**Benchtop microplate arm: product brief**

**Who needs it**
- We sell laboratory equipment from a catalogue. Customers with one plate reader or washer lose evenings to feeding it by hand.
- They need a benchtop robot arm on its own controller base, with two shelf towers and a hand-held stop pendant. It arrives ready to stand on a bench.

**What it must do**
- Carry 1 kg, with the tool pointing anywhere from straight down to level.
- Take ANSI/SLAS microplates (127.76 × 85.48 × 14.35 mm), gripped by their long or short sides.
- Store at least 16 plates. Staff swap whole towers by hand, without tools.
- Serve instruments at either side and behind: nest centres up to 550 mm from the arm's upright axis, 250 to 500 mm above the bench.
- Swing half a turn in 1.5 s.
- Set a plate down within 0.5 mm of its taught place.

**Size and mass**
- Base and towers within 550 × 900 mm of bench, without plugs and pendant.
- Towers no higher than 750 mm above the bench.
- At most 55 kg in all. The arm comes off for carrying, and weighs under 20 kg.
- Stands safely without being bolted down.

**Safety and surroundings**
- Indoor laboratory. A plate spilled on the deck must not wet the electrical parts.
- The pendant, an outside stop and a guard switch can each stop the arm. One stuck switching part must not keep the motors powered.
- A loaded arm must not drop when power goes.

**Must fit**
- Customers' own tools: ISO 9409-1-31.5-4-M5.
- Mains: IEC 60320 C14 inlet, 230 V, 350 W.
- Host computer: serial, 9-way D connector.

**Volume**
- 120 a year. Processes and suppliers are open.

---

**Where the plates have to go**

I start from the places a plate must reach. Nests lie 550 mm out, on three sides. A gantry that spans them is 1,100 mm wide, twice the bench I have. An arm on a sliding column needs about 435 mm of stroke between the lowest and highest shelves, and still needs a tilting hand for the level tool. A jointed arm does both: waist, shoulder, elbow, pitch and roll.

Both links are 254 mm long, and the shoulder axis stands 451.5 mm above the bench. With the tool down, the finger pads sit 131 mm ahead of the wrist and 113 mm below it. The worst nest is the 500 mm high one: √(508² − 161²) + 131 = 613 mm of reach.

**Keeping the motors out of the arm**

I allow 2 kg for the upper arm, 1.1 kg for the forearm, 0.4 kg for the wrist, 0.7 kg for the gripper and 1 kg for the load. Stretched level, with a motor at each joint, the shoulder would hold 9.81 × (2 × 0.127 + 1.1 × 0.381 + 1.1 × 0.508 + 1 × 0.639) = 18 N m, before the motors' own weight.

So the elbow, pitch and roll motors ride on the turret and drive through belts. The belts carry the outer joints' moments past the shoulder, which then holds only 9.81 × (3.2 × 0.254 + 2 × 0.127) = 10.5 N m.

Waist, shoulder and elbow each have a 70 W servo motor and a size 20 strain wave reducer of 72:1. The motor's 0.21 N m becomes 15 N m, or 11 N m after losses; the reducer allows 34 N m at peak. By these estimates the shoulder holds its worst load with little to spare, and accelerates on peak torque. The elbow needs 9.81 × (1.1 × 0.127 + 2.1 × 0.254) = 6.6 N m against 11. Its 32-tooth pulleys have a 25.5 mm pitch radius, so the belt pulls 260 N, or 530 N at the 13.5 N m peak, of the 780 N it is good for.

Each link is a pair of 6.35 mm 6061 plates on spacers, with shafts and wheels between them. Strength doesn't settle the plates: 18 N m on the upper pair gives about 2 MPa across the elbow's bearing bores. They are there to hold bearings in line and to let me stack the belts from one side.

**A wrist with two belts**

Two 45 W motors with 8:1 heads drive 4:1 belts to the shoulder axis, then 1:1 belts to the elbow and wrist. The left train tilts the wrist. The right one turns a 36-tooth bevel gear on an 18-tooth pinion, which rolls the tool flange.

Roll needs 9.81 × 0.131 = 1.3 N m for the load and about 0.2 for the gripper, and has 2.5. Pitch also needs 1.5 N m with the tool down. The bad case is a level tool rolled a quarter turn: 1.1 N m from the load, 0.5 from the gripper and 2 × 1.5 = 3.0 of bevel reaction make 4.6 N m. A 5:1 head would hold only 3.2. With 8:1, pitch has 3.2 × 8/5 = 5.1 N m, and still turns at 340°/s. Both motors are alike, so one spare serves either; the controller holds pitch to 6 N m at peak and roll to 2.5, to spare belts and bevels.

Their brakes are of 0.28 N m, since 0.45 would slip only at 0.45 × 8 × 4 = 14 N m. These slip at 0.28 × 8 × 4 = 9 N m, twice the load. The pitch belts then pull 9/0.0191 = 470 N, which is still to be checked with their maker.

The jaws are driven by one pinion between two racks, so they stay centred. The pads open from 82 to 136 mm, which takes a plate either way round. The gear motor's 0.75 N m gives each rack 44 N. I expect about 24 N at the pads, because they stand 80 mm from the guide rods while each jaw's bushes are only 16 mm apart. Holding 1 kg then takes a pad friction of 9.81/48 = 0.2, and more in a swing; to be tested.

**A full turn with a cable in it**

Instruments on three sides ask for ±180° at the waist. A fixed stop lug 20° wide, met by a 5 mm dowel, would end the travel 12.5° early each way. I put the lug on a loose ring that floats 15.5° either way, so the stop comes at 183°. Rubber buffers on steel pins take the blow.

The harness is a clock spring of seven flat cables in six turns, inside the waist hub. One slim crossed roller bearing, 110 × 126 × 8 mm, carries the turret.

I estimate the stretched, loaded arm at 1.6 kg m², turret and geared rotor included. Speeding up at 500°/s² takes 1.6 × 8.7 = 14 N m, a short call on the peak. At 210°/s, half a turn takes 180/210 + 210/500 = 1.28 s.

**Towers and base**

Each tower is a 9.53 mm aluminium spine on a milled foot. The foot drops over a block on the deck, with 0.1 mm of play, and three ball plungers draw it down. Screws would hold harder, but staff must change towers without tools. A spine has 15 places at 31.1 mm pitch. I fit five shelves to one tower and thirteen to the other, which leaves open height for taller labware.

The arm's load goes from its foot into a 12.7 mm plate, down four 25.4 mm posts and into the floor plate. The skins aren't needed for it, so they can be 1.52 mm sheet. The controller, transformer and boards fill the space around the posts, and their weight steadies the machine. The rear rail is the nearest edge, 180 mm behind the waist axis. With the arm stretched over it, forearm, wrist, gripper and load tip with about 10 N m; 40 kg of the rest, even if centred on the waist axis, resists with 70.

Against spills, the holes for customers' nests are blind, and a foam strip seals the plinth wall to the deck.

**What 120 a year asks for**

Foot and turret are hollow and curved, so they are sand cast in A356 and machined at their seats. Skins and trims are laser-cut 5052 sheet, rolled. Most covers are printed ABS, filled and painted, since no single cover repeats often enough to earn a mould. Shelves do: 18 × 120 = 2,160 a year, so they are moulded. Shafts are turned from 303 stainless. Motors, reducers, bearings, belts and switchgear are bought.

**Stopping**

Pendant, outside stop and guard lie in two loops on a safety relay. It drops two contactors in series, so either one cuts the motor bus and the brakes' supply. Shoulder, elbow, pitch and roll have spring brakes. The elbow's is deliberately weak: 0.14 × 72 = 10 N m holds the 6.6 N m load. With the reducer's drag it slips at 13 to 20 N m, and belt and keys take only 20. They must be made stronger, or the slip proved lower, before release. Gravity doesn't turn the waist, so it has no brake. The contactors short its motor through a resistor instead, and I estimate a stop from full speed within 25°.

**Building and servicing it**

The base is wired before its deck and skins go on. The waist is built into the foot, and four M8 bolts hold the foot down. Both links are stacked on the left upper plate, wheel by wheel with their endless belts, and closed by the right plates. The arm then goes between the turret's cheeks. Each main motor goes into its drive last, with its wave generator.

For carrying, the arm unplugs at a board behind its foot. The links' belts are tensioned with the covers off, and the wrist motors' two with the cowl off. Replacing any belt means taking the arm out of the turret and a plate off, which is workshop work. I accept that for closed, stiff links.

**Against the brief**

- Bench space: met, 488 × 800 mm over the screw heads, of 550 × 900.
- Tower height: met, 672 mm of 750.
- Storage: met, 18 plates for 16. Towers change without tools: met.
- Plate grip, either way: met, 82 to 136 mm for 85.48 and 127.76.
- Reach: met, 613 mm for 550 at the worst height, on all three sides.
- 1 kg load: with the tool down, 10.5 N m against 11 at the shoulder, and with it level and rolled a quarter turn, 4.6 N m against 5.1 at the pitch joint. Neither is shown yet: both rest on estimated masses, which have to be worked out from the drawn parts, then tested. If they grow, the motors must too.
- Half turn: 1.28 s by calculation; to be tested.
- Placing within 0.5 mm: to be tested. The bevels' 0.02 mm of backlash at 9 mm radius already gives 0.3 mm at the plate. Each degree of play in the roll motor's gear head adds 1.1 mm, so I must ask its maker for that play and sum it before release.
- Mass: estimated at 50 kg, with 17.7 kg for arm and gripper; to be weighed.
- Standing unbolted: met at rest, 70 N m against 10. The kick of fast moves and emergency stops is still to be worked out.
- Stops and holding without power: provided for the arm, at the shoulder with 0.45 × 72 = 32 N m against 10.5; stopping angles to be tested. Missed for the plate, which the unbraked jaws may let go. They need a spring that shuts them and holds 1 kg without the motor; its force has to be worked out, and the motor must still open against it.
- Spills: to be tested. The first 79 mm of the forearm's underside stay open for the belts, so splashes from below can enter there. That gap needs a splash guard, which isn't in the model yet.
- Tool face, inlet and serial port: met, with four M5 on 31.5 mm, a C14 and two 9-way D sockets.
- 350 W: 330 W by calculation; to be measured. At 8 A the 35 V bus would take 280 W, and the 24 V parts and losses come on top. With about 45 W for those parts and 12% lost, that would make 325/0.88 = 369 W. The controller therefore holds the bus to 7 A, or 245 W, for 290/0.88 = 330 W, which may slow moves of several joints at once.

**Jaws that may let go**

The model that follows still has jaws held by their motor alone. That holds up release.

design.py (build123d, millimetres) builds the pieces and their assembly, and ends with product, the parts list, where each made piece names the folder of its shop programs. Its other words: bodies: what moves as one, the first standing still; joins: how the copies of a body hold; joints: a tree, each at 0 in the pose drawn; stops: copies that meet at the end of a range; couples: gears, screws, belts and cables; followers: pushed along until they touch; cables: drawn only; order: each copy with the way it comes from, and how far; show: about six seconds of the product at work; beside: lies by the product; pushed: stays until it is moved on; bends: pressed aside as the other moves; yearly: how many are made in a year; spec: the ratings, loads, sizes and flows of such a product; drives: what moves each axis; tools: tool points with their payload; tolerances: datums, sizes and fits that matter, by piece. Part 1 of 6:

FILE: design.py
"""Benchtop microplate mover: a five-axis arm on a controller base, with two shelf towers and a stop pendant."""
from collections import defaultdict
from contextlib import contextmanager
from functools import cache
from math import acos, asin, atan2, copysign, cos, degrees, hypot, pi, radians, sin, sqrt, tan

from build123d import *


FOOT_Z, SHOULDER_RISE, LINK, FLANGE_REACH = 197.5, 254, 254, 50.8
SHOULDER_Z = FOOT_Z + SHOULDER_RISE
WAIST_POSE, SHOULDER_POSE, ELBOW_POSE, PITCH_POSE, ROLL_POSE = 3.6, 1, -111, 102, 2
WAIST_RANGE, SHOULDER_RANGE, ELBOW_RANGE, PITCH_RANGE, ROLL_RANGE = (-180, 180), (0, 110), (-125, 0), (-110, 110), (-180, 180)
JAW_STROKE = 27  # the pads open from 82 to 136, and take a microplate either way round

# ---- Threads and stock
PITCH = {2: 0.4, 2.5: 0.45, 3: 0.5, 4: 0.7, 5: 0.8, 6: 1, 8: 1.25}
CLEARANCE = {2: 2.4, 2.5: 2.9, 3: 3.4, 4: 4.5, 5: 5.5, 6: 6.6, 8: 9}
SHEET, THICK_SHEET, STRIP, PLATE = 1.52, 2.28, 0.76, 6.35
LEAD_IN, SLIP, PRESS, BEARING_PRESS, JOURNAL_PRESS = 0.3, 0.02, 0.02, 0.01, 0.006
SEAT_6803, SEAT_688 = 26 - BEARING_PRESS, 16 - BEARING_PRESS
INNER_ABUTMENT, OUTER_ABUTMENT = 19.8, 23.5  # what may bear on the rings of a 6803
DOWEL, DOWEL_L, SMALL_DOWEL = 5, 10, 3
CLINCH_HOLE, STUD_HOLE, LOCK_WASHER_T, TAG_T = 5.4, 4, 0.5, 0.8
SHORT_RUN_OUT = 2.5  # pitches of plain hole behind a bottoming tap, where the floor is thin

# ---- Base
HALF_WIDTH, FRONT_Y, FRONT_R, REAR_R = 242, -588, 610, 580
CORNER_R, CORNER_Y, CORNER_SWEEP = 200, 20, 57
CORNER_X = HALF_WIDTH - CORNER_R
SEAM = (CORNER_X + CORNER_R * cos(radians(CORNER_SWEEP)), CORNER_Y + CORNER_R * sin(radians(CORNER_SWEEP)))
FRONT_CENTRE, REAR_CENTRE = FRONT_Y + FRONT_R, SEAM[1] - sqrt(REAR_R**2 - SEAM[0] ** 2)
SIDE_START = FRONT_CENTRE - sqrt(FRONT_R**2 - HALF_WIDTH**2) + 2
RAIL_H, RAIL_W, RAIL_L, RAIL_Y, RAIL_NOTCHES = 12.7, 19.05, 478, -243, (-183, -61, 61, 183)
RAIL_X, RAIL_SCREWS, REAR_RAIL_L, REAR_RAIL_Y, REAR_RAIL_SCREWS = HALF_WIDTH - RAIL_W / 2, (-216, 0, 216), 290, 170, (-110, 110)
FLOOR_T, DECK_T, DECK_Z, LIP, RIM_H = 4.76, 9.53, 104.5, 1.8, 15
FLOOR_Z, PLINTH_Z, UNDER_DECK = RAIL_H + FLOOR_T, FOOT_Z + DECK_T, DECK_Z - DECK_T
RIM_DROP, DECK_BACK = 5.7, -28  # rim screws below a top face; the deck's rear edge
WALL_Y, WALL_R, WALL_END, WALL_FLANGE, WALL_FLAT = -125, 594, -73.5, 38, 8
WALL_COVER_W, WALL_COVER_H, WALL_COVER_SCREWS = 96, 80, (-36, 36)
SWOOSH, SWOOSH_SCREW = ((-58, DECK_Z - RIM_H), (-42, 152), (-6, PLINTH_Z - RIM_H + 1)), (-47, 160)
SIDE_SCREWS, TOP_SCREW_Y, CORNER_SCREWS = (-500, -401, -302, -203, -104), 9, (26, 53)
FRONT_SCREWS, REAR_SCREWS = (-20.6, -11.6, 0, 11.6, 20.6), (-13.4, 0, 13.4)  # degrees along their arcs
MAINS_ANGLE, MAINS_WINDOW, MAINS_WINDOW_Z, MAINS_DEPTH, MAINS_W = 35, (108, 124), 102, 18, 136
MAINS_INLET_AT, MAINS_PORTS, SURROUND_WALL = (34, 98), {"outside stop": ((-36, 88), 9), "guard": ((-2, 88), 9), "ports": ((-6, 68), 15)}, 2
MAINS_POST_X, MAINS_POST_H, MAINS_POST_SCREW, MAINS_SCREW_Z = 61, 170, 7, (40, 108, 176)
ANGLE, ANGLE_W, ANGLE_STUD_Z, ANGLE_HOLES = (16, 28), 12, 9, (12, 22)  # fix and earth the lower edges of the skins
SIDE_ANGLES, REAR_ANGLE, GRILLE_EARTH, SEAL, SEAL_SQUEEZE = (-385, -200, 5), 9, (19.5, 89.5), 5, 1.5
GRILLE_TIP, GRILLE_EDGE, GRILLE_KNEE, GRILLE_SLOPE, GRILLE_PITCH, GRILLE_SLOT = 113, 163, 66, 25, 6.6, 2.6
ARM_PLATE_T, ARM_PLATE_W, ARM_PLATE_Y = 12.7, 232, (-100, 160)
ARM_POSTS, ARM_POST_D = [(x, y) for x in (-92, 92) for y in (-52, 128)], 25.4
DECK_POSTS, POST_D = [(x, y) for x in (-212, 212) for y in (-420, -40)], 12.7
PLINTH_POSTS = [(-203, -60), (203, -60)]
PLINTH_SCREWS, REAR_TOP_SCREWS = [(x, y) for x in (-105, 105) for y in (-89, 0, 89)], [(-72, 114), (72, 114)]
HARNESS_SLOT_Y, HARNESS_SLOT, NEST_HOLES = 134, (60, 20), [(-38, -330), (38, -330)]

# ---- Front panel: x and height of what it carries
PANEL_Y, PANEL_HALF = -560, 162.5
PANEL_POST_X, PANEL_POST, PANEL_SCREW_Z = 156, (12.7, 25.4), (25, 88)
PANEL_POST_Y = PANEL_Y + SHEET + 19
LOW_ROW = 26
SERIAL_PORTS, IO_PORT, PENDANT_PORT = ((-133.5, 60), (-133.5, 43)), (-115, LOW_ROW), (-53, LOW_ROW)
KEYS = [(10.5 + 24.6 * k, 62) for k in range(5)]
BREAKERS = [(-15.5 + 20 * k, LOW_ROW) for k in range(5)]
FUSES = [(83.5 + 16.5 * k, LOW_ROW) for k in range(3)]
ROCKER_AT, ROCKER_CUT, DISPLAY_AT, DISPLAY_WINDOW = (137, 42), (22, 28), (-64.5, 66), (60, 16)
DISPLAY_HOLES = [(x, y) for x in (-37.5, 37.5) for y in (-15.5, 15.5)]  # those of a 16 x 2 character module
D_SHELLS = {9: (25, 17, 8.4), 15: (33.32, 25.3, 8.4), 25: (47.04, 39, 8.4), 50: (61.11, 52.8, 11)}  # IEC 60807-3: jack screws apart, shell's width and height
BUSH_D = 12  # threaded necks of keys, breakers and fuse holders

# ---- Controller in the base
FAN_AT, FAN, FAN_HOLES, FAN_Z = [(-198, -522), (198, -522)], 60, 50, 36
TRANSFORMER_AT, SUPPLY_AT = (0, 30), (160, 36)
SUPPLY, SUPPLY_HOLES, SUPPLY_STEP, TERMINALS, TERMINAL_PITCH = (129, 97, 30), [(x, y) for x in (-52.5, 52.5) for y in (-38.5, 38.5)], 17, 7, 9.5
TERMINALS_Y = 3 + (TERMINALS * TERMINAL_PITCH - SUPPLY[1]) / 2
BOARD_T, BOARD_RISE, BOARD_INSET = 1.6, 8, 5
SAFETY_RELAY, SAFETY_RELAY_AT, CONTACTOR, CONTACTOR_AT, SWITCH_FOOT = (45, 76, 111), (-50, 125), (45, 58, 73), [(0, 125), (50, 125)], 4
BOARDS = {"Power board": ((90, 170), [(-155, -35)]), "Amplifier board": ((150, 70), [(-90, -180), (90, -180)]), "Motion board": ((190, 110), [(0, -370)]),
          "Foot board": ((106, 66), []), "Junction board": ((88, 64), [])}  # size, and where its copies lie on the floor
MIDDLE_POSTS = {"Motion board": [(-36.5, 50), (36.5, 50), (1, -50)], "Power board": [(-40, 0), (40, 0)]}
EARTHS = {"inlet": (-135, 85), "mains panel": (-135, 110), "supply": (140, -85), "deck": (-40, -55), "left grille": (-194, -462), "right grille": (166, -462),
          "plinth top": (135, 118), "rear top": (95, 152), "plinth wall": (50, -55), "wall cover": (40, -75)}  # earth screws in the floor
TOP_EARTHS, WALL_EARTH_X, WALL_OPENING, WALL_OPENING_DROP = {"plinth top": (135, 118), "rear top": (95, 172)}, 78, (56, 40), 42  # the tops' screws are blind, from below
TOP_EARTH_THREAD = 5.9
PANEL_EARTH_AT, MAINS_EARTH_AT, DECK_EARTH_AT = (134, 76), (0, 33), (-60, -102)
PLUGS = {  # where the keyed headers stand on each board
    "Power board": {"transformer": (37, 60), "contactors": (37, 24), "left bus": (37, -28), "right bus": (37, -14), "supply": (37, -46), "brakes": (37, -62), "poles": (28, -77), "brake fuse": (16, -78),
                    "control": (3, -78), "pendant": (-18, -78), "safety": (-39, -52), "outside stop": (-29, -61), "guard": (-29, -45)},
    "Amplifier board": {"bus": (-54, -24), "control": (-18, -26), "breakers": (18, -25), "motors": (50, -25), "braking": (40, -13)},
    "Motion board": {"supply": (80, 14), "left amplifier": (-52, 45), "arm": (0, 45), "right amplifier": (52, 45), "serial": (-84, 14), "ports": (-60, -45), "display": (-18, -45), "keys": (22, -45), "fans": (62, -45), "status": (-84, -16), "power": (-84, 33)},
    "Foot board": {"signals": (0, 26), "waist encoder": (-26, 15), "waist sensor": (38.5, 19), "flat 7": (22, 15), "left motors": (25, -22), "right motors": (-25, -22), "brakes": (-6, -22), "waist motor": (6, -22),
                   **{f"flat {k + 1}": (x, 0) for k, x in enumerate((32, 42, -42, -32, 20, -20))}},
    "Junction board": {"gripper": (24, -25), "flat 7": (-24, -25), **{f"flat {k + 1}": (0, 25 - 9.5 * k) for k in range(6)},
                       **{f"{axis} {lead}": (side * x, y) for side, axes in ((-1, ("elbow", "pitch")), (1, ("shoulder", "roll"))) for axis, places in zip(axes, (((17, 17), (36, 27), (21, 5), (36, 5)), ((28, 17), (38, 17), (21, -5), (36, -5))))
                          for lead, (x, y) in zip(("motor", "brake", "encoder", "sensor"), places)}},
}

# ---- Hotels
HOTEL_PLATE_R, STATIONS, SPINE_R = 425, (-17.7, 0, 17.7), 592
HOTEL_Z = DECK_Z + PLATE
HOTEL_PLATE_SCREWS = [(-223, -378), (223, -378), (-222, -530), (222, -530), (0, -566), (0, -452)]
SEAT, SEAT_R, SEAT_SCREWS, SEAT_PLUNGERS = (47, 66, 13), 525, (-19.5, 19.5), (-19.5, 0, 19.5)
PLUNGER, PLUNGER_BALL, BALL_PROUD = (6, 14), 3.5, 0.85  # free, the ball stands 1 out
# The balls press on the 45 degree flank of a groove in the foot's pocket. They draw the foot down with 20 N, and stay on that flank as far as the pocket's play lets it tilt
SEAT_PLAY, SEAT_LEAD_IN, CATCH_TOP, CATCH_CUTTER = 0.1, 1, 8.2, (16, 8)
HOTEL_FOOT, SPINE, SPINE_T = (112, 100, 16), (124, 561), 9.53
SPINE_SCREWS, SPINE_SCREW_Z, SPINE_HOLES = (-43.5, 0, 43.5), 8.5, (74, 382)
HANDLE, HANDLE_Z, SPINE_EDGE, PEG_HOLE_EDGE = (102, 30), 528, 0.4, 0.25
ROWS, SHELF_PITCH, FIRST_SHELF, PEG_X, PEG_D = 15, 31.1, 30.6, 43.5, 11.2
SHELF_ROWS = {STATIONS[0]: range(5), STATIONS[2]: [1, 2, 3, *range(5, ROWS)]}
SHELF_W, SHELF_D, SHELF_H, SHELF_WALL, SHELF_RIBS, GUSSET = 134, 105, 28.6, 2.5, (-42, -14, 14, 42), 16  # takes an ANSI/SLAS plate, 127.76 x 85.48
SHELF_DRAFT, SHELF_BACK, SHELF_RIB, SHELF_ROOT = 0.7, 3, 2, 1
PEG_HEAD, SHELF_STOP = (15, 2.6), ((0, 0), (2.5, 0), (2.5, 0.8), (1, 2.8), (0, 2.8))

# ---- Pendant
PENDANT_AT, PENDANT_TURN = (-231, -657), 17  # it lies flat on the bench
PENDANT, PENDANT_TOP, PENDANT_BOTTOM, PENDANT_WALL, PENDANT_BLEND = (76, 152, 52), (52, 134), 56, 3, 2
PENDANT_SEAM, PENDANT_BELT, BUMPER = 26, 7, (9, 2)  # the two shells meet at the seam; the upper one stands upright for the height of its screws
STOP_AT, PENDANT_KEYS, PENDANT_GLAND_Z = (0, 36), ((-12.5, -16), (12.5, -16), (0, -52)), 15
PENDANT_SCREW_X, PENDANT_SCREW_Z = 25, PENDANT_SEAM + PENDANT_BELT / 2
BUMPERS = [(x, y) for x in (-18, 18) for y in (-66, 66)]

# ---- Foot and waist; heights above the foot's underside
COLUMN_D, COLUMN_BORE, BEAD_D, FOOT_H = 150, 137, 160, 86.5
FOOT_HALF, FOOT_FRONT, FOOT_CORNER, FOOT_BACK = 85, -110, -78, 100
FOOT_DOME = ((60, 52), (92, 44), (135, 22))  # radius and height of the flange's crown
FOOT_DOME_Y, BOX_HALF, BOX_BACK, BOX_TAB, BOX_BLEND, COLUMN_BLEND, CONNECTOR_Z = 16, 58, 148, 2.4, 4, 3, 47
FOOT_BOLTS, FOOT_BOLT_Z, FOOT_DOWELS = [(side * x, y) for x, y in ((62, -60), (69, 56)) for side in (-1, 1)], 28, [(0, -92), (72, 84)]
WAIST_BEARING, NIP = (110, 126, 8), 0.15  # it stands proud of both its seats by the nip, so that the clamp rings bear on it
HARNESS_PORT, FOOT_BOARD_Y, FOOT_SPOT_D = 24, 96, 9
WAIST_SHOULDER_D, CARRIER_Z, CARRIER_D, CARRIER_PCD = 120, 66.5, 135, 127
RING_T, OUTER_RING_T, OUTER_RING_D, OUTER_RING_PCD, INNER_RING_PCD, HUB_BORE, HUB_D = 4.76, 6.5, 142, 133.5, 104, 98, 114
HUB_PLATE_Z, HUB_PLATE_T, TURRET_PILOT, TURRET_PCD, HUB_CABLE_R, CARRIER_CABLE_R = 98.5, 8, 78, 90, 31, 43
JUNCTION_POSTS, JUNCTION_Y, JUNCTION_RISE = [(x, y) for x in (-24, 24) for y in (-20, 20)], -6, 15
# The waist's harness is a clock spring of seven flat cables with 13 ways each: four for power, 0.2 thick, and three foil-shielded ones for signals, 0.25 thick.
# Between drum and cup its six turns can wind up or open by 230 degrees
FLAT_STACK, FLAT_SLOT, SPIRAL_TURNS, SPIRAL_R, SPIRAL_Z, SPIRAL_WALL, SPIRAL_FLOOR = 1.6, (20, 6), 6, (27.8, 45.5), (81.8, 96.1), 1.6, 1.2
# A dowel in the hub takes the lug of a loose ring along until the lug meets a buffer, at 183 degrees either way. Each buffer is backed by a pin of its own.
# A buffer takes the 11 J of the loaded arm at full speed in 12 degrees, with 2 kN
WAIST_STOP, STOP_RING_R, STOP_RING_T, STOP_RECESS, STOP_LUG = 183, (57.6, 62.3), 2.28, (125, 2), (70.5, 20, 12.7)  # the lug: outer radius, degrees, height; the turret's floor keeps it down
STOP_PIN, STOP_PIN_ANGLE, BUFFER, STOP_DOWEL_PROUD, STOP_DOWEL_Z = (6, 6.5), 60, (8, 10), 4, 100  # the pin's shank; the buffer's section, which is also the pin's head
WAIST_FLAG_R, WAIST_FLAG_T, WAIST_SENSOR_AT, SENSOR_GAP = 59, 3.04, (56, 0), 0.6
TURRET_Z = FOOT_Z + FOOT_H + 1
BEADS = (4, 28)

# ---- Shoulder; distances from the arm's middle plane
CHEEK_IN, CHEEK_OUT, CHEEK_R, FRONT_NOTCH, REAR_NOTCH = 45.5, 64, 47.5, 76, 62
CHEEK_BEARING, CHEEK_BEARING_AT, SHIM = (50, 65, 7), 47, 0.3  # the shim is chosen to take out the arm's end play
OUTPUT_AT, OUTPUT_T, SENSOR_AT, HUB_PCD, FLAG_FLAT = 63, 6.2, 58.5, 39, 14.2
SHAFT_BEARING_AT, SHAFT_END, COUPLING_PINS, COUPLING_HEAD_AT = 37, 46, [(0, -5.75), (0, 5.75)], 56
HOUSING_PILOT, HOUSING_D, HOUSING_PCD = 76, 96, 87
DRUM_D, DRUM_END, DRUM_WALL, DRUM_SCREWS = 102, 164, 2.8, (-15, 15)
PAD_Y, PAD_HALF, PAD_DROP = 78, 36, (64, 112)
COWL_TIP_ANGLE, COWL_TIP_SCREWS, COWL_TIP_R = 240, (80, 144), 54
BRACKET_T, BRACKET_HALF, BRACKET_SCREWS, COWL_SCREWS = 3.04, 35, ((-20, -73), (20, -73), (0, -101)), ((11, -101), (25, -101))

# ---- Strain wave set, size 20, and the motors
SENSOR_D, SENSOR_L, SENSOR_FACE, SENSOR_NUT_T = 4, 34, 16, 2.2
SENSOR_SPOT_D, SENSOR_SPOT_R = 9, CHEEK_R - 1  # spot face for the lock nut
RATIO, SPLINE_D, SPLINE_W, SPLINE_PCD, CUP_D, CUP_L, CUP_PCD, CUP_BORE = 72, 70, 7.5, 62, 50.8, 21.3, 24, 16
MOTOR_D, MOTOR_L, MOTOR_PILOT, MOTOR_PCD, MOTOR_SHAFT, MOUNT_T = 76, 35, 25, 40, 9, 8
# Both splines are meshed and bolted first. The wave generator goes in last, on its motor, through the bore of the wall; a lip takes the ears of the motor's flange before the generator meets the cup
MOUNT_WALL, MOUNT_BORE, MOUNT_FACE, MOUNT_LIP, EAR_D, EAR_W, EAR_PCD, EAR_PLAY, EAR_ROOT = 5, 52, 1.2, 13.5, 92, 10, 85, 0.2, 5
BRAKE, ENCODER = (46, 16), (30, 10)
WRIST_HEAD, WRIST_MOTOR_D, WRIST_MOTOR_L, WRIST_MOTOR_PCD, WRIST_MOTOR_CENTRES, WRIST_MOTOR_DIP = (42, 26), 50, 84, 35, 109.45, 8
MOTOR_PLATE, MOTOR_PLATE_SCREWS, MOTOR_TRAVEL = (40, 75), [(x, y) for x in (-10, 10) for y in (-32, 32)], 4

# ---- Links: half depths at their two axes, and the inner faces of their plates
UPPER_R, UPPER_IN, FORE_R, FORE_IN = (49, 34), 38, (31.5, 27.5), 30.5
UPPER_OUT, FORE_OUT = UPPER_IN + PLATE, FORE_IN + PLATE
UPPER_SPACERS, FORE_SPACERS, SPACER_D = [(44, 0), (206, 0)], [(85, -9.5), (85, 9.5), (215, 0)], 11
UPPER_CLIPS, FORE_CLIPS, CLIP_H = ((8, -41), (76, 22), (128, 22)), ((52, 22),), 4  # they hold the gripper's lead clear of wheels and belts
GUARD_R, GUARD_WALL, GUARD_START, GUARD_H = (21.5, 29), 1.4, 75, 11  # the lead's way round the elbow
UPPER_COVER_SCREWS, FORE_COVER_SCREWS, COVER_T, COVER_ROOM, FORE_SOCKET, SOCKET_POCKET = (100, 226), (98, 224), 6, 3, 192, (32.4, 14)
WASHER_ROOM = (22, 3.4)  # in the upper covers, where the elbow shaft's end washers turn
UPPER_BACK_SCREWS, UPPER_FRONT_SCREWS, FORE_EDGE_SCREWS = range(73, LINK, 42), range(45, 158, 28), (28, 85, 140, 221)
STOP_BAR_AT, STOP_BAR_TURN, STOP_BAR = (53.4, -15.3), 74, (24, 7, 4.76)
BAND_T, BAND_TAIL, BACK_WRAP, FRONT_WRAP, LEAD_WRAP = 0.15, 26, 80, 44, 20  # round the elbow the band bears 490 MPa, a third of its strength, and its tail presses with 5 N
NOSE_SLOT, COVER_BLEND = 41, 1.5  # to pass the wrist block's leg
CROOK_R, CROOK_WRAP, CROOK_BEND, CROOK_STEPS = 30, 30, 40, ((166, 37.5), (184, 29.5), (202, 18.5))  # from where on the crook cover has each half width, to pass plates and belts
GLIDE_TAPE = (100, 75, 0.25)  # under the upper arm's back strip, as far as the band's tail slides

# ---- Belt trains. A belt: pitch, width, back and land from the pitch line; its groove's diameter, depth and lip radius
FINE, COARSE = (3, 9, 0.8, 0.38, 1.9, 1.28, 0.35), (5, 12, 1.17, 0.57, 3.2, 2.2, 0.6)  # HTD 3M and 5M
ELBOW_TEETH, WRIST_TEETH, WHEEL_TEETH, MOTOR_TEETH = 32, 40, 72, 18
IDLER_IN, IDLER_L, INNER_BELT, OUTER_BELT, WRIST_PULLEY_IN, WRIST_PULLEY_L, WRIST_PULLEY_PCD = 8.75, 20.5, 13.6, 24, 19.25, 10.6, 25
ELBOW_PULLEY_HALF = 6.3
IDLER_SPIGOT, IDLER_STAKE = (27, 30), (31.2, 0.3)  # the rim that carries an idler's inner flange, and its head as rolled over
SMALL_ROLLER, LARGE_ROLLER, ROLLER_BORE, AXLE_D, ROLLER_TRAVEL = (30, 11), (50, 14), 10, 14, 6  # steel cords may be bent back round these diameters
ELBOW_ROLLER, UPPER_ROLLER, FORE_ROLLER = (112, -13.3), (140, -10), (121, 9.8)  # where belts of 680 and 633 are taut; in the upper arm, on the spans that weight slackens
SHAFT_D, PITCH_SHAFT_D, KEY, KEYSEAT, KEYWAY_TO = 17, 8, 5, 3, 10.8  # DIN 6885
BEVEL_TEETH, BEVEL_FACE, BEVEL_LASH, PINION_SHIM, FLAG_R = (36, 18), 6, 0.01, 0.2, 28  # the pair is lapped, and the shim chosen to close its mesh

# ---- Wrist and gripper
NECK_D, NECK_FROM, NECK_TO, LEG_IN = 21, 25, 42, 11.5
FLANGE_D, FLANGE_T, FLANGE_PCD, FLANGE_RECESS = 40, 8, 31.5, (20.01, 4)  # face after ISO 9409-1-31.5-4-M5
GRIP_HALF, GRIP_BACK, GRIP_FRONT, GRIP_H, GRIP_PLATE = 36, -40, 32, 38, 3.04
GUIDE_HALF, GUIDE_FRONT, GUIDE_WALL, GRIP_AXIS = 56, 58, 4, 19
GRIP_PINION, RACK_Y, RACK_W, RACK_L, ROD_D, ROD_Y, ROD_Z = 17, 37.5, 6.5, 56, 4, 51, 5.5
JAW_W, JAW_X, MOUNT_END, MOUNT = 20, 11, 46, (11, 16)
FINGER_DROP, FINGER_TIP, FINGER_T, PAD = 62, 150, 4.76, (36, 6, 2)
TIP_T, TIP_L, TIP_Z, BLADE_H = 3.04, 38, (FINGER_DROP - 7.5, FINGER_DROP + 4), 6
TIP_SCREWS = [(FINGER_TIP - y, TIP_Z[0] + BLADE_H / 2) for y in (4, TIP_L - 4)]
JAW_BUSH, JAW_RELIEF, GRIP_MOTOR_D, GRIP_MOTOR_L, END_BOSS, END_PLAY, ROD_L = (5.5, 4), 0.5, 22, 53, 1.7, 0.08, 115
POT, POT_POCKET, POT_LEAD = (11, 12, 2.1), 1.5, 11
GRIP_COVER_SCREWS, GRIP_COVER_SMALL_SCREWS, GRIP_PLUG = [(-32, -34), (32, -34)], [(-12, 28), (12, 28), (0, -36)], ((13, -20), 8, 11)
GRIP_BACK_PLATE, GRIP_BACK_SCREWS, GRIP_BACK_HOLE, GRIP_SIDE_SCREW = (19, (-2, 34)), [(x, z) for x in (-12, 12) for z in (9, 28)], (0, 5), (27, 28)
GUIDE_SCREWS = [(x, GRIP_AXIS) for x in (-18, 18)]
END_SCREWS = [(34, 6), (34, GRIP_AXIS), (34, 32), (44, 2), (44, 36)]

# ---- Cowl: at each distance from the middle plane its side outline, as (behind, above) the shoulder axis
COWL_WALL, COWL_BAND, CHIN_HALF = 2.6, 16, 42
COWL = {
    -4: ((10, 50), (50, 56), (100, 52), (142, 39), (168, 19), (178, -5), (174, -32), (155, -61), (126, -86), (102, -96), (60, -84), (5, -70), (-34, -55), (-22, -5)),
    45: ((10, 49), (50, 54), (100, 50), (139, 37), (164, 18), (174, -5), (170, -32), (152, -62), (125, -86), (102, -95), (60, -82), (5, -69), (-34, -54), (-22, -5)),
    90: ((10, 46), (50, 51), (96, 47), (131, 35), (154, 17), (163, -5), (159, -32), (143, -62), (121, -84), (100, -90), (58, -77), (4, -66), (-34, -53), (-22, -5)),
    130: ((10, 43), (48, 47), (90, 44), (121, 34), (140, 17), (147, -4), (143, -31), (130, -61), (113, -80), (95, -83), (55, -72), (3, -63), (-34, -51), (-22, -5)),
    160: ((10, 39), (46, 43), (82, 41), (110, 32), (125, 16), (130, -3), (127, -30), (116, -58), (103, -74), (88, -76), (51, -68), (2, -60), (-33, -49), (-22, -5)),
}
COWL_SPINE = ((40, 58), (103, 55), (144, 42), (171, 21), (181, -4), (177, -33), (158, -64), (124, -95), (90, -118), (55, -124))
CHIN = ((150, -52), (141, -70), (120, -94), (89, -115), (55, -121))


# ================================================================ features that many pieces share
LOW = (Align.CENTER, Align.CENTER, Align.MIN)
HIGH = (Align.CENTER, Align.CENTER, Align.MAX)
FLIP = Rot(180, 0, 0)


def facing(origin, way, x=None):
    """A place at origin whose z points the given way."""
    return Location(Plane(origin, x_dir=x, z_dir=way))


def level(points, z):
    return [Pos(x, y, z) for x, y in points]


def under(points, z):
    return [Pos(x, y, z) * FLIP for x, y in points]


def ring(pcd, count, start=0):
    return [(pcd / 2 * cos(radians(start + 360 * k / count)), pcd / 2 * sin(radians(start + 360 * k / count))) for k in range(count)]


def half_section(*points, lead=0):
    """The half section of a round piece, from (diameter, z) corners; outside corners get a lead-in."""
    corners = [Vector(d / 2, 0, z) for d, z in points]
    turn = sum(a.cross(b).Y for a, b in zip(corners, corners[1:] + corners[:1]))
    outline = []
    for a, b, c in zip(corners[-1:] + corners[:-1], corners, corners[1:] + corners[:1]):
        back, on = a - b, c - b
        if lead and b.X > 0 and abs(back.dot(on)) < 1e-6 and on.cross(back).Y * turn > 0 and min(back.length, on.length) > 2.5 * lead:
            outline += [b + back.normalized() * lead, b + on.normalized() * lead]
        else:
            outline.append(b)
    return Face(Wire.make_polygon(outline))


def sink(*points):
    """Cuts a round hollow of that half section at each of the current places."""
    add(Solid.revolve(half_section(*points), 360, Axis.Z), mode=Mode.SUBTRACT)


def drilled(d, depth, above=0):
    sink((0, above), (d, above), (d, -depth), (0, -depth))


def blind(d, depth):
    sink((0, 0), (d, 0), (d, -depth), (0, -depth - 0.3 * d))


def reamed(d, depth):
    """A blind reamed hole, with the drill's deeper hole and point."""
    core = round(d - 0.2, 1)
    sink((0, 0), (d, 0), (d, -depth), (core, -depth), (core, -depth - 1), (0, -depth - 1 - 0.3 * core))


def tapped(d, depth, above=0, run_out=3):
    """A blind thread, with the tap drill's point and its hole, so many pitches deeper."""
    core, floor = round(d - PITCH[d] + 0.001, 1 if d > 2.5 else 2), depth + run_out * PITCH[d]
    sink((0, above), (d, above), (d, -depth), (core, -depth), (core, -floor), (0, -floor - 0.3 * core))


def countersunk(d, depth):
    head, hole = 2.24 * d, CLEARANCE[d]
    sink((0, 0), (head, 0), (hole, (hole - head) / 2), (hole, -depth), (0, -depth))


def counterbored(d, head, sunk, depth, above=0):
    sink((0, above), (head, above), (head, -sunk), (CLEARANCE[d], -sunk), (CLEARANCE[d], -depth), (0, -depth))


def seat(d, depth):
    """A bored seat with its lead-in."""
    sink((0, 0), (d + 2 * LEAD_IN, 0), (d, -LEAD_IN), (d, -depth), (0, -depth))


def slab(points, z, height, mode=Mode.ADD, plane=Plane.XY):
    """Extrudes a polygon of a plane from the offset z."""
    face = Face(Wire.make_polygon([plane.from_local_coords((x, y, z)) for x, y in points]))
    extrude(face, height, dir=plane.z_dir, mode=mode)


def block(x, y, z, mode=Mode.ADD):
    """A box between the given limits."""
    with Locations((sum(x) / 2, sum(y) / 2, sum(z) / 2)):
        Box(abs(x[1] - x[0]), abs(y[1] - y[0]), abs(z[1] - z[0]), mode=mode)


def walk(path):
    """The steps of a sheet's face: (start, heading, length, radius, turn). path: start, heading, then lengths and (radius, degrees to the left)."""
    point, heading, steps = Vector(*path[0]), path[1], []
    for move in path[2:]:
        radius, turn = move if isinstance(move, tuple) else (0, 0)
        steps.append((point, heading, abs(radians(turn)) * radius if turn else move, radius, turn))
        point, heading = step_point(steps[-1], 1), heading + turn
    return steps


def step_point(step, part, left=0):
    point, heading, length, radius, turn = step
    side = lambda angle: Vector(-sin(radians(angle)), cos(radians(angle)))
    if not turn:
        return point + side(heading - 90) * length * part + side(heading) * left
    return point + side(heading) * copysign(radius, turn) - side(heading + turn * part) * (copysign(radius, turn) - left)


def section_of(path, thickness):
    """The section of a bent or rolled sheet; its metal lies left of the path."""
    steps, edges = walk(path), []
    for left in (0, thickness):
        for step in steps:
            a, b, c = (step_point(step, part, left) for part in (0, 0.5, 1))
            edges.append(Edge.make_three_point_arc(a, b, c) if step[4] else Edge.make_line(a, c))
    edges += [Edge.make_line(step_point(step, end), step_point(step, end, thickness)) for step, end in ((steps[0], 0), (steps[-1], 1))]
    return Face(Wire(edges))


def sheet(path, thickness, low, high):
    extrude(Pos(0, 0, low) * section_of(path, thickness), high - low, dir=(0, 0, 1))


def arc_path(centre, radius, start, end):
    return ((centre[0] + radius * cos(radians(start)), centre[1] + radius * sin(radians(start))), start + 90, (radius, end - start))


def on_arc(centre, radius, angle, z):
    """A place on an upright round wall: z points outward and y up."""
    out = Vector(cos(radians(angle)), sin(radians(angle)))
    return facing(Vector(*centre, z) + out * radius, out, (-out.Y, out.X, 0))


def other_side(place):
    """The place that mirrors this one across the robot's middle plane."""
    plane, turned = Plane(place), lambda v: Vector(-v.X, v.Y, v.Z)
    return facing(turned(plane.origin), turned(plane.z_dir), -turned(plane.x_dir))


def d_cutouts(ways, depth):
    """The panel cut-out of a D-shell connector, with the holes of its jack screws."""
    apart, width, height = D_SHELLS[ways]
    with BuildSketch() as opening:
        RectangleRounded(width + 1.2, height + 1.2, 2)
        with GridLocations(apart, 0, 2, 1):
            Circle(1.6)
    add([Solid.extrude(face, (0, 0, -depth)) for face in opening.faces()], mode=Mode.SUBTRACT)


# ================================================================ base
def base_outline(inset):
    """The base seen from above, so far inside the outer face of its rims."""
    half, front, corner, rear = HALF_WIDTH - inset, FRONT_R - inset, CORNER_R - inset, REAR_R - inset
    front_y = FRONT_CENTRE - sqrt(front**2 - half**2)
    sweep = radians(CORNER_SWEEP)
    seam_x = CORNER_X + corner * cos(sweep)
    for _ in range(20):  # where the corner's arc meets the rear one
        seam_x = CORNER_X + corner * cos(sweep)
        sweep = asin((REAR_CENTRE + sqrt(rear**2 - seam_x**2) - CORNER_Y) / corner)
    seam_x, seam_y = CORNER_X + corner * cos(sweep), CORNER_Y + corner * sin(sweep)
    with BuildSketch() as plan:
        with BuildLine():
            ThreePointArc((-half, front_y), (0, FRONT_Y + inset), (half, front_y))
            ThreePointArc((-seam_x, seam_y), (0, REAR_CENTRE + rear), (seam_x, seam_y))
            for side in (-1, 1):
                Line((side * half, front_y), (side * half, CORNER_Y))
                RadiusArc((side * half, CORNER_Y), (side * seam_x, seam_y), -side * corner)
        make_face()
    return plan.sketch


def top_plate(z):
    """A plate with its top at z, rebated for the skins below a lip."""
    extrude(Pos(0, 0, z - DECK_T) * base_outline(2 * SHEET), DECK_T - LIP, dir=(0, 0, 1))
    extrude(Pos(0, 0, z - LIP) * base_outline(SHEET), LIP, dir=(0, 0, 1))


def side_places(inset):
    """The right side's rim screws: along the deck, in the swoosh, along the plinth."""
    flat = lambda y, z: facing((HALF_WIDTH - inset, y, z), (1, 0, 0), (0, 1, 0))
    top = [flat(TOP_SCREW_Y, PLINTH_Z - RIM_DROP)] + [on_arc((CORNER_X, CORNER_Y), CORNER_R - inset, a, PLINTH_Z - RIM_DROP) for a in CORNER_SCREWS]
    return [flat(y, DECK_Z - RIM_DROP) for y in SIDE_SCREWS], [flat(*SWOOSH_SCREW)], top


def both_sides(places):
    return [*places, *map(other_side, places)]


def front_places(inset, angles=FRONT_SCREWS):
    return [on_arc((0, FRONT_CENTRE), FRONT_R - inset, a - 90, DECK_Z - RIM_DROP) for a in angles]


def rear_places(inset):
    return [on_arc((0, REAR_CENTRE), REAR_R - inset, a + 90, PLINTH_Z - RIM_DROP) for a in REAR_SCREWS]


def board_holes(name):
    (width, depth), _ = BOARDS[name]
    if name == "Junction board":
        return shifted(JUNCTION_POSTS, [(0, -JUNCTION_Y)])
    return [(x * (width / 2 - BOARD_INSET), y * (depth / 2 - BOARD_INSET)) for x in (-1, 1) for y in (-1, 1)] + MIDDLE_POSTS.get(name, [])


def switch_holes(size):
    """The two fixing holes of a contactor or safety relay."""
    return [(side * (size[0] / 2 - 5), side * (size[1] / 2 - 5)) for side in (-1, 1)]


def plan_of(places):
    return [(place.position.X, place.position.Y) for place in places]


def shifted(points, by):
    return [(x + u, y + v) for u, v in by for x, y in points]


MAINS = other_side(on_arc((CORNER_X, CORNER_Y), CORNER_R - MAINS_DEPTH, MAINS_ANGLE, 0))  # the recessed panel's face
MAINS_POSTS = [MAINS * Pos(side * MAINS_POST_X, FLOOR_Z, -SHEET - MAINS_POST_SCREW) * Rot(-90, 0, 0) for side in (-1, 1)]
SWITCH_FEET = shifted(switch_holes(SAFETY_RELAY), [SAFETY_RELAY_AT]) + shifted(switch_holes(CONTACTOR), CONTACTOR_AT)
STUD_Z = FLOOR_Z + ANGLE_STUD_Z
SKIN_STUDS = {  # on the outer faces
    "Right skin": [facing((HALF_WIDTH - SHEET, y, STUD_Z), (1, 0, 0), (0, 1, 0)) for y in SIDE_ANGLES],
    "Rear skin": [on_arc((0, REAR_CENTRE), REAR_R - SHEET, 90 + side * REAR_ANGLE, STUD_Z) for side in (-1, 1)],
}
SKIN_STUDS["Left skin"] = [*map(other_side, SKIN_STUDS["Right skin"])]
GRILLE_STUDS = {side: on_arc((0, FRONT_CENTRE), FRONT_R - SHEET, side * GRILLE_EARTH[0] - 90, GRILLE_EARTH[1]) for side in (-1, 1)}
ANGLE_FEET = [stud * Pos(0, 0, -SHEET - LOCK_WASHER_T - ANGLE_HOLES[name != "Rear skin"]) for name, studs in SKIN_STUDS.items() for stud in studs]
BOARD_POSTS = [p for name in BOARDS for p in shifted(board_holes(name), BOARDS[name][1])]
SUPPLY_FEET = shifted([(y, -x) for x, y in SUPPLY_HOLES], [SUPPLY_AT])
FAN_FEET = shifted([(-18, 28), (18, 28)], FAN_AT)
RAIL_HOLES = [(side * (RAIL_X - 1), RAIL_Y + y) for side in (-1, 1) for y in RAIL_SCREWS] + [(x, REAR_RAIL_Y + 1) for x in REAR_RAIL_SCREWS]
PANEL_POSTS = [(-PANEL_POST_X, PANEL_POST_Y), (PANEL_POST_X, PANEL_POST_Y)]


def station(angle, z=HOTEL_Z):
    """A hotel's place: its origin under the spine's back, y toward the arm."""
    return Rot(0, 0, angle) * Pos(0, -SPINE_R, z)


def make_floor():
    with BuildPart() as floor:
        extrude(base_outline(2 * SHEET), FLOOR_T, dir=(0, 0, 1))
        block((-PANEL_HALF - 3, PANEL_HALF + 3), (FRONT_Y, PANEL_Y + SHEET), (0, FLOOR_T), Mode.SUBTRACT)
        holes = ((ARM_POSTS, CLEARANCE[8]), ([TRANSFORMER_AT], CLEARANCE[6]), (DECK_POSTS + RAIL_HOLES, CLEARANCE[5]), (PANEL_POSTS + plan_of(MAINS_POSTS + ANGLE_FEET), CLEARANCE[4]), (SUPPLY_FEET, CLEARANCE[3]),
                 (BOARD_POSTS, 3), (FAN_FEET + SWITCH_FEET + list(EARTHS.values()), 4))
        for points, d in holes:
            with Locations(*level(points, FLOOR_T)):
                drilled(d, FLOOR_T)
    return floor.part


def rail(length, screws, notches):
    with BuildPart() as bar:
        Box(length, RAIL_W, RAIL_H, align=LOW)
        for x in notches:
            block((x - 18, x + 18), (-RAIL_W, RAIL_W), (0, 3), Mode.SUBTRACT)
        with Locations(*level([(x, 1) for x in screws], RAIL_H)):
            drilled(5, RAIL_H)
        with Locations(*[facing((x, -RAIL_W / 2, RAIL_H / 2), (0, -1, 0)) for x in (9 - length / 2, length / 2 - 9)]):
            drilled(CLEARANCE[6], RAIL_W)  # for bench clamps
    return bar.part


def make_bench_rail():
    return rail(RAIL_L, RAIL_SCREWS, RAIL_NOTCHES)


def make_rear_rail():
    return rail(REAR_RAIL_L, REAR_RAIL_SCREWS, (0,))


def post(d, length, thread, depth):
    with BuildPart() as bar:
        revolve(half_section((0, 0), (d, 0), (d, length), (0, length), lead=LEAD_IN), Axis.Z)
        with Locations(Pos(0, 0, length), Location() * FLIP):
            tapped(thread, depth) if 2 * depth + 8 * PITCH[thread] + thread < length else drilled(thread, length)
    return bar.part


def make_arm_post():
    return post(ARM_POST_D, FOOT_Z - ARM_PLATE_T - FLOOR_Z, 8, 19)


def make_deck_post():
    return post(POST_D, UNDER_DECK - FLOOR_Z, 5, 14)


def make_plinth_post():
    return post(POST_D, FOOT_Z - DECK_Z, 5, 14)


def make_panel_post():
    height, front = UNDER_DECK - FLOOR_Z, PANEL_Y + SHEET - PANEL_POST_Y
    with BuildPart() as bar:
        block((-PANEL_POST[0] / 2, PANEL_POST[0] / 2), (front, front + PANEL_POST[1]), (0, height))
        with Locations(Pos(0, 0, height), Location() * FLIP):
            tapped(4, 12)
        with Locations(*[facing((0, front, z - FLOOR_Z), (0, -1, 0)) for z in PANEL_SCREW_Z]):
            tapped(4, 10)
    return bar.part


def make_mains_post():
    """Backs one edge of the mains panel; its origin is on its screw in the floor."""
    with BuildPart() as bar:
        block((-PANEL_POST[0] / 2, PANEL_POST[0] / 2), (-MAINS_POST_SCREW, PANEL_POST[1] - MAINS_POST_SCREW), (0, MAINS_POST_H))
        with Locations(FLIP):
            tapped(4, 12)
        with Locations(*[facing((0, -MAINS_POST_SCREW, z - FLOOR_Z), (0, -1, 0)) for z in MAINS_SCREW_Z]):
            tapped(4, 10)
    return bar.part


def make_deck():
    with BuildPart() as deck:
        top_plate(DECK_Z)
        slab([(-250, DECK_BACK), (-170, DECK_BACK), (-120, -88), (120, -88), (170, DECK_BACK), (250, DECK_BACK), (250, 250), (-250, 250)], UNDER_DECK, DECK_T, Mode.SUBTRACT)
        for side in (-1, 1):  # the lip ends where the skins rise
            block((side * (HALF_WIDTH - 2 * SHEET), side * 250), (WALL_END + 1.5, 0), (UNDER_DECK, DECK_Z), Mode.SUBTRACT)
        for points, d in ((DECK_POSTS, 5), (PANEL_POSTS, 4)):
            with Locations(*level(points, DECK_Z)):
                countersunk(d, DECK_T)
        for points, d in ((PLINTH_POSTS, CLEARANCE[5]), (HOTEL_PLATE_SCREWS + [DECK_EARTH_AT], 4)):
            with Locations(*level(points, DECK_Z)):
                drilled(d, DECK_T)
        with Locations(*level(NEST_HOLES, DECK_Z)):  # blind, so that no spill runs through them
            tapped(4, 5)
        with BuildSketch(Plane.XY.offset(UNDER_DECK)):  # backs the front rim between the grilles
            with Locations((0, FRONT_Y + SHEET + 300)):
                Circle(300)
            with Locations((0, FRONT_Y)):
                Rectangle(120, 20, mode=Mode.INTERSECT)
        extrude(amount=DECK_T - LIP)
        with Locations(*both_sides(side_places(2 * SHEET)[0]), *front_places(2 * SHEET, [a for a in FRONT_SCREWS if a])):
            tapped(4, 9, above=0.05)
        with Locations(*front_places(SHEET, [0])):
            tapped(4, 9 + SHEET, above=0.05)
    return deck.part


def foot_plan(grow=0):
    with BuildSketch() as plan:
        with BuildLine():
            half = FOOT_HALF + grow
            ThreePointArc((-half, FOOT_CORNER - grow), (0, FOOT_FRONT - grow), (half, FOOT_CORNER - grow))
            Polyline((half, FOOT_CORNER - grow), (half, FOOT_BACK + grow), (-half, FOOT_BACK + grow), (-half, FOOT_CORNER - grow))
        make_face()
        fillet(plan.vertices(), 8 + grow)
    return plan.sketch


def rear_top_plan(gap):
    """The rear part of the plinth's top lies between two slanting seams."""
    y, slope = FOOT_BACK + 1 - gap, (SEAM[0] - 98) / (SEAM[1] - FOOT_BACK)
    return [(-98 - gap, y), (98 + gap, y), (98 + gap + 130 * slope, y + 130), (-98 - gap - 130 * slope, y + 130)]


def make_plinth_top():
    with BuildPart() as top:
        top_plate(PLINTH_Z)
        with Locations((0, WALL_Y + WALL_R, FOOT_Z)):
            Cylinder(WALL_R - THICK_SHEET - 0.2, DECK_T, align=LOW, mode=Mode.INTERSECT)
        for side in (-1, 1):  # room for the wall's bends
            slab([(side * 226, -82), (side * 245, -82), (side * 245, -66.5), (side * 236.3, -66.5), (side * 236.3, -71)], FOOT_Z, DECK_T, Mode.SUBTRACT)
        slab(rear_top_plan(0.3), FOOT_Z, DECK_T, Mode.SUBTRACT)
        extrude(Pos(0, 0, FOOT_Z) * foot_plan(1.5), DECK_T, dir=(0, 0, 1), mode=Mode.SUBTRACT)
        with Locations(*level(PLINTH_SCREWS, PLINTH_Z)):
            drilled(CLEARANCE[4], DECK_T)
        with Locations(*level(PLINTH_POSTS, PLINTH_Z)):
            countersunk(5, DECK_T)
        with Locations(*both_sides(side_places(2 * SHEET)[2])):
            tapped(4, 9, above=0.05)
        with Locations(*under([TOP_EARTHS["plinth top"]], FOOT_Z)):
            tapped(4, TOP_EARTH_THREAD, run_out=SHORT_RUN_OUT)
    return top.part


def make_rear_top():
    with BuildPart() as top:
        top_plate(PLINTH_Z)
        slab(rear_top_plan(-0.3), FOOT_Z, DECK_T, Mode.INTERSECT)
        with Locations(*level(REAR_TOP_SCREWS, PLINTH_Z)):
            drilled(CLEARANCE[4], DECK_T)
        with BuildSketch(Plane.XY.offset(FOOT_Z)):
            with Locations((0, HARNESS_SLOT_Y)):
                SlotOverall(*HARNESS_SLOT)
        extrude(amount=DECK_T, mode=Mode.SUBTRACT)
        with Locations(*rear_places(2 * SHEET)):
            tapped(4, 9, above=0.05)
        with Locations(*under([TOP_EARTHS["rear top"]], FOOT_Z)):
            tapped(4, TOP_EARTH_THREAD, run_out=SHORT_RUN_OUT)
    return top.part

def make_arm_plate():
    with BuildPart() as plate:
        with BuildSketch():
            with Locations((0, sum(ARM_PLATE_Y) / 2)):
                RectangleRounded(ARM_PLATE_W, ARM_PLATE_Y[1] - ARM_PLATE_Y[0], 5)
            with Locations((0, HARNESS_SLOT_Y)):
                SlotOverall(*HARNESS_SLOT, mode=Mode.SUBTRACT)
        extrude(amount=ARM_PLATE_T)
        with Locations(*level(ARM_POSTS, ARM_PLATE_T)):
            countersunk(8, ARM_PLATE_T)
        for points, d in ((FOOT_BOLTS, 8), (PLINTH_SCREWS + REAR_TOP_SCREWS, 4), (FOOT_DOWELS, 6 - PRESS), ([(0, 0)], 110)):
            with Locations(*level(points, ARM_PLATE_T)):
                drilled(d, ARM_PLATE_T)
    return plate.part


def side_path(inset, side):
    """The outer face of a side skin or trim, counter-clockwise round the base; side 1 is the right one."""
    corner, run = (CORNER_R - inset, CORNER_SWEEP - 0.5), CORNER_Y - SIDE_START - inset / 2
    if side > 0:
        return ((HALF_WIDTH - inset, CORNER_Y - run), 90, run, corner)
    return (*arc_path((-CORNER_X, CORNER_Y), corner[0], 180 - corner[1], 180), run)


def stud_holes(*places):
    with Locations(*places):
        drilled(STUD_HOLE, 3, above=0.05)


def side_skin(side):
    with BuildPart() as skin:
        sheet(side_path(SHEET, side), SHEET, RAIL_H, PLINTH_Z - LIP - 0.2)
        block((-250, 250), (FRONT_Y, WALL_END + 2), (DECK_Z - LIP - 0.2, PLINTH_Z), Mode.SUBTRACT)
        block((-250, 250), (FRONT_Y, -58), (FOOT_Z - 1, PLINTH_Z), Mode.SUBTRACT)
        with Locations(*[p if side > 0 else other_side(p) for p in sum(side_places(0), [])]):
            drilled(CLEARANCE[4], 5)
        stud_holes(*SKIN_STUDS["Right skin" if side > 0 else "Left skin"])
        if side < 0:  # window of the mains panel, its edges square to the sheet
            with BuildSketch(Plane(MAINS * Pos(0, MAINS_WINDOW_Z, 0))):
                RectangleRounded(MAINS_WINDOW[0] * (1 - MAINS_DEPTH / CORNER_R), MAINS_WINDOW[1], 7)
            with BuildSketch(Plane(MAINS * Pos(0, MAINS_WINDOW_Z, MAINS_DEPTH))):
                RectangleRounded(*MAINS_WINDOW, 7)
            loft(mode=Mode.SUBTRACT)
    return skin.part


def make_left_skin():
    return side_skin(-1)


def make_right_skin():
    return side_skin(1)


def side_trim(side):
    with BuildPart() as trim:
        sheet(side_path(0, side), SHEET, DECK_Z - RIM_H, PLINTH_Z)
        block((-250, 250), (FRONT_Y, WALL_END), (DECK_Z, PLINTH_Z), Mode.SUBTRACT)
        with BuildSketch(Plane.YZ):
            with BuildLine():
                ThreePointArc(*SWOOSH)
                Polyline(SWOOSH[2], (250, SWOOSH[2][1]), (250, 0), (SWOOSH[0][0], 0), SWOOSH[0])
            make_face()
        extrude(amount=250, both=True, mode=Mode.SUBTRACT)
        with Locations(*[p if side > 0 else other_side(p) for p in sum(side_places(0), [])]):
            drilled(CLEARANCE[4], 5)
    return trim.part


def make_left_trim():
    return side_trim(-1)


def make_right_trim():
    return side_trim(1)


FRONT_SWEEP, REAR_SWEEP = degrees(asin((HALF_WIDTH - 0.5) / FRONT_R)), degrees(asin(SEAM[0] / REAR_R))
FRONT_RIM_PATH = arc_path((0, FRONT_CENTRE), FRONT_R, -90 - FRONT_SWEEP, -90 + FRONT_SWEEP)
REAR_RIM_PATH = arc_path((0, REAR_CENTRE), REAR_R, 90 - REAR_SWEEP, 90 + REAR_SWEEP)
REAR_SKIN_PATH = arc_path((0, REAR_CENTRE), REAR_R - SHEET, 90 - REAR_SWEEP + 0.05, 90 + REAR_SWEEP - 0.05)


def make_front_rim():
    with BuildPart() as rim:
        sheet(FRONT_RIM_PATH, SHEET, DECK_Z - RIM_H, DECK_Z)
        with Locations(*front_places(0)):
            drilled(CLEARANCE[4], 5)
    return rim.part


def make_rear_rim():
    with BuildPart() as rim:
        sheet(REAR_RIM_PATH, SHEET, SWOOSH[2][1], PLINTH_Z)
        with Locations(*rear_places(0)):
            drilled(CLEARANCE[4], 5)
    return rim.part


def make_rear_skin():
    with BuildPart() as skin:
        sheet(REAR_SKIN_PATH, SHEET, RAIL_H, PLINTH_Z - LIP - 0.2)
        with Locations(*rear_places(0)):
            drilled(CLEARANCE[4], 5)
        stud_holes(*SKIN_STUDS["Rear skin"])
        with BuildSketch(*[Plane(on_arc((0, REAR_CENTRE), REAR_R, 90 + k, 120)) for k in range(-9, 10)]):  # air outlets
            SlotOverall(70, 4, rotation=90)
        extrude(amount=-6, mode=Mode.SUBTRACT)
    return skin.part


def grille_path(side):
    start, end = degrees(asin(GRILLE_TIP / FRONT_R)), degrees(asin((HALF_WIDTH - 2 * SHEET - 0.3) / (FRONT_R - SHEET)))
    return arc_path((0, FRONT_CENTRE), FRONT_R - SHEET, *sorted((-90 + side * start, -90 + side * end)))


def grille(side):
    """A corner of the front, with slanting air slots."""
    middle = 17
    face = Plane(on_arc((0, FRONT_CENTRE), FRONT_R, -90 + side * middle, 0))
    across = lambda x: FRONT_R * sin(asin(x / FRONT_R) - radians(middle))
    tip, edge, end, top, slope = across(GRILLE_TIP), across(GRILLE_EDGE), across(HALF_WIDTH) - 11, DECK_Z - RIM_H, tan(radians(GRILLE_SLOPE))
    with BuildPart() as skin:
        sheet(grille_path(side), SHEET, RAIL_H, DECK_Z - LIP - 0.2)
        slab([(side * x, z) for x, z in ((tip - 9, top), (tip, top), (edge, GRILLE_KNEE), (edge, 0), (tip - 9, 0))], 0, -20, Mode.SUBTRACT, face)
        with BuildSketch(face):
            for k in range(-6, 8):
                z = GRILLE_KNEE + 6 + k * GRILLE_PITCH  # where the slot's line crosses the inner edge
                a = max(edge + (z - top + 6) / slope, edge + 7 if k < 0 else tip)
                b = min(end, edge + (z - RAIL_H - 7) / slope)
                SlotArc(Edge.make_line((side * a, z - (a - edge) * slope), (side * b, z - (b - edge) * slope)), GRILLE_SLOT)
        extrude(amount=-20, mode=Mode.SUBTRACT)
        with Locations(*front_places(0, [side * a for a in FRONT_SCREWS[3:]])):
            drilled(CLEARANCE[4], 5)
        stud_holes(GRILLE_STUDS[side])
    return skin.part


def make_left_grille():
    return grille(-1)


def make_right_grille():
    return grille(1)


def wall_path():
    bend, sweep = 2 * THICK_SHEET, 0.4
    for _ in range(8):  # the roll ends where the flanges come to lie against the skins
        sweep = asin((HALF_WIDTH - 2 * SHEET - bend - WALL_FLAT * cos(sweep)) / (WALL_R - bend))
    y = WALL_Y + WALL_R - (WALL_R - bend) * cos(sweep) + WALL_FLAT * sin(sweep) + WALL_FLANGE
    corner = (bend, 90 - degrees(sweep))
    return ((2 * SHEET - HALF_WIDTH, y), -90, WALL_FLANGE, corner, WALL_FLAT, (WALL_R, 2 * degrees(sweep)), WALL_FLAT, corner, WALL_FLANGE)


def wall_cover_places(proud):
    return [on_arc((0, WALL_Y + WALL_R), WALL_R + proud, degrees(x / WALL_R) - 90, PLINTH_Z - WALL_COVER_H + 10) for x in WALL_COVER_SCREWS]


WALL_NUTS = [*both_sides(side_places(2 * SHEET)[1]), *wall_cover_places(0)]
WALL_STUD, WALL_COVER_STUD = (on_arc((0, WALL_Y + WALL_R), WALL_R + proud, degrees(x / WALL_R) - 90, PLINTH_Z - WALL_OPENING_DROP) for x, proud in ((WALL_EARTH_X, 0), (0, SHEET)))


def make_plinth_wall():
    with BuildPart() as wall:
        sheet(wall_path(), THICK_SHEET, DECK_Z, PLINTH_Z)
        block((-250, 250), (-67, 0), (FOOT_Z - 0.5, PLINTH_Z), Mode.SUBTRACT)
        with Locations(*WALL_NUTS):
            drilled(CLINCH_HOLE, 3, above=0.05)
        with BuildSketch(Plane.XZ.offset(-WALL_Y + 1)):  # service opening
            with Locations((0, PLINTH_Z - WALL_OPENING_DROP)):
                RectangleRounded(*WALL_OPENING, 5)
        extrude(amount=-8, mode=Mode.SUBTRACT)
        stud_holes(WALL_STUD)
    return wall.part


WALL_COVER_PATH = arc_path((0, WALL_Y + WALL_R), WALL_R + SHEET, -90 - degrees(WALL_COVER_W / 2 / WALL_R), -90 + degrees(WALL_COVER_W / 2 / WALL_R))


def make_wall_cover():
    with BuildPart() as cover:
        sheet(WALL_COVER_PATH, SHEET, PLINTH_Z - WALL_COVER_H, PLINTH_Z)
        with Locations(*wall_cover_places(SHEET)):
            drilled(CLEARANCE[4], 3, above=0.05)
        stud_holes(WALL_COVER_STUD)
    return cover.part


def make_front_panel():
    with BuildPart() as panel:
        block((-PANEL_HALF, PANEL_HALF), (RAIL_H, UNDER_DECK), (-SHEET, 0))
        for points, ways in ((SERIAL_PORTS, 9), ([IO_PORT], 50), ([PENDANT_PORT], 25)):
            with Locations(*points):
                d_cutouts(ways, SHEET)
        screws = [(x, z) for x in (-PANEL_POST_X, PANEL_POST_X) for z in PANEL_SCREW_Z]
        for points, d in ((KEYS + BREAKERS + FUSES, BUSH_D + 0.3), (screws, CLEARANCE[4]), (shifted(DISPLAY_HOLES, [DISPLAY_AT]), 4.2), ([PANEL_EARTH_AT], STUD_HOLE)):
            with Locations(*points):
                drilled(d, SHEET)
        for point, size in ((ROCKER_AT, ROCKER_CUT), (DISPLAY_AT, DISPLAY_WINDOW)):
            with Locations(point):
                Box(*size, SHEET, align=HIGH, mode=Mode.SUBTRACT)
    return panel.part


def angle_path(upright, foot, thickness):
    """An L that stands on y = 0, its face on x = 0 and its foot toward -x."""
    return ((-foot, 0), 0, foot - 2 * thickness, (2 * thickness, 90), upright - 2 * thickness)


ANGLE_PATH, FAN_PATH = angle_path(*ANGLE, THICK_SHEET), angle_path(FAN_Z + FAN / 2 + 2, 38, SHEET)
MAINS_SCREWS = [(side * MAINS_POST_X, z) for side in (-1, 1) for z in MAINS_SCREW_Z]


def make_skin_angle():
    """The side skins take its far thread, which clears the bench rails; the others take the near one."""
    with BuildPart() as angle:
        sheet(ANGLE_PATH, THICK_SHEET, -ANGLE_W / 2, ANGLE_W / 2)
        with Locations(facing((0, ANGLE_STUD_Z, 0), (1, 0, 0))):
            drilled(CLEARANCE[4], THICK_SHEET)
        with Locations(*[facing((-x, THICK_SHEET, 0), (0, 1, 0)) for x in ANGLE_HOLES]):
            drilled(4, THICK_SHEET)
    return angle.part


def make_mains_panel():
    with BuildPart() as panel:
        block((-MAINS_W / 2, MAINS_W / 2), (FLOOR_Z, FOOT_Z - 1), (-SHEET, 0))
        for point, ways in MAINS_PORTS.values():
            with Locations(point):
                d_cutouts(ways, SHEET)
        with Locations(MAINS_INLET_AT):
            Box(28.4, 58.4, SHEET, align=HIGH, mode=Mode.SUBTRACT)
            with GridLocations(0, 68, 1, 2):
                drilled(CLEARANCE[3], SHEET)
        for points, d in (([MAINS_EARTH_AT], STUD_HOLE), (MAINS_SCREWS, CLEARANCE[4])):
            with Locations(*points):
                drilled(d, SHEET)
    return panel.part
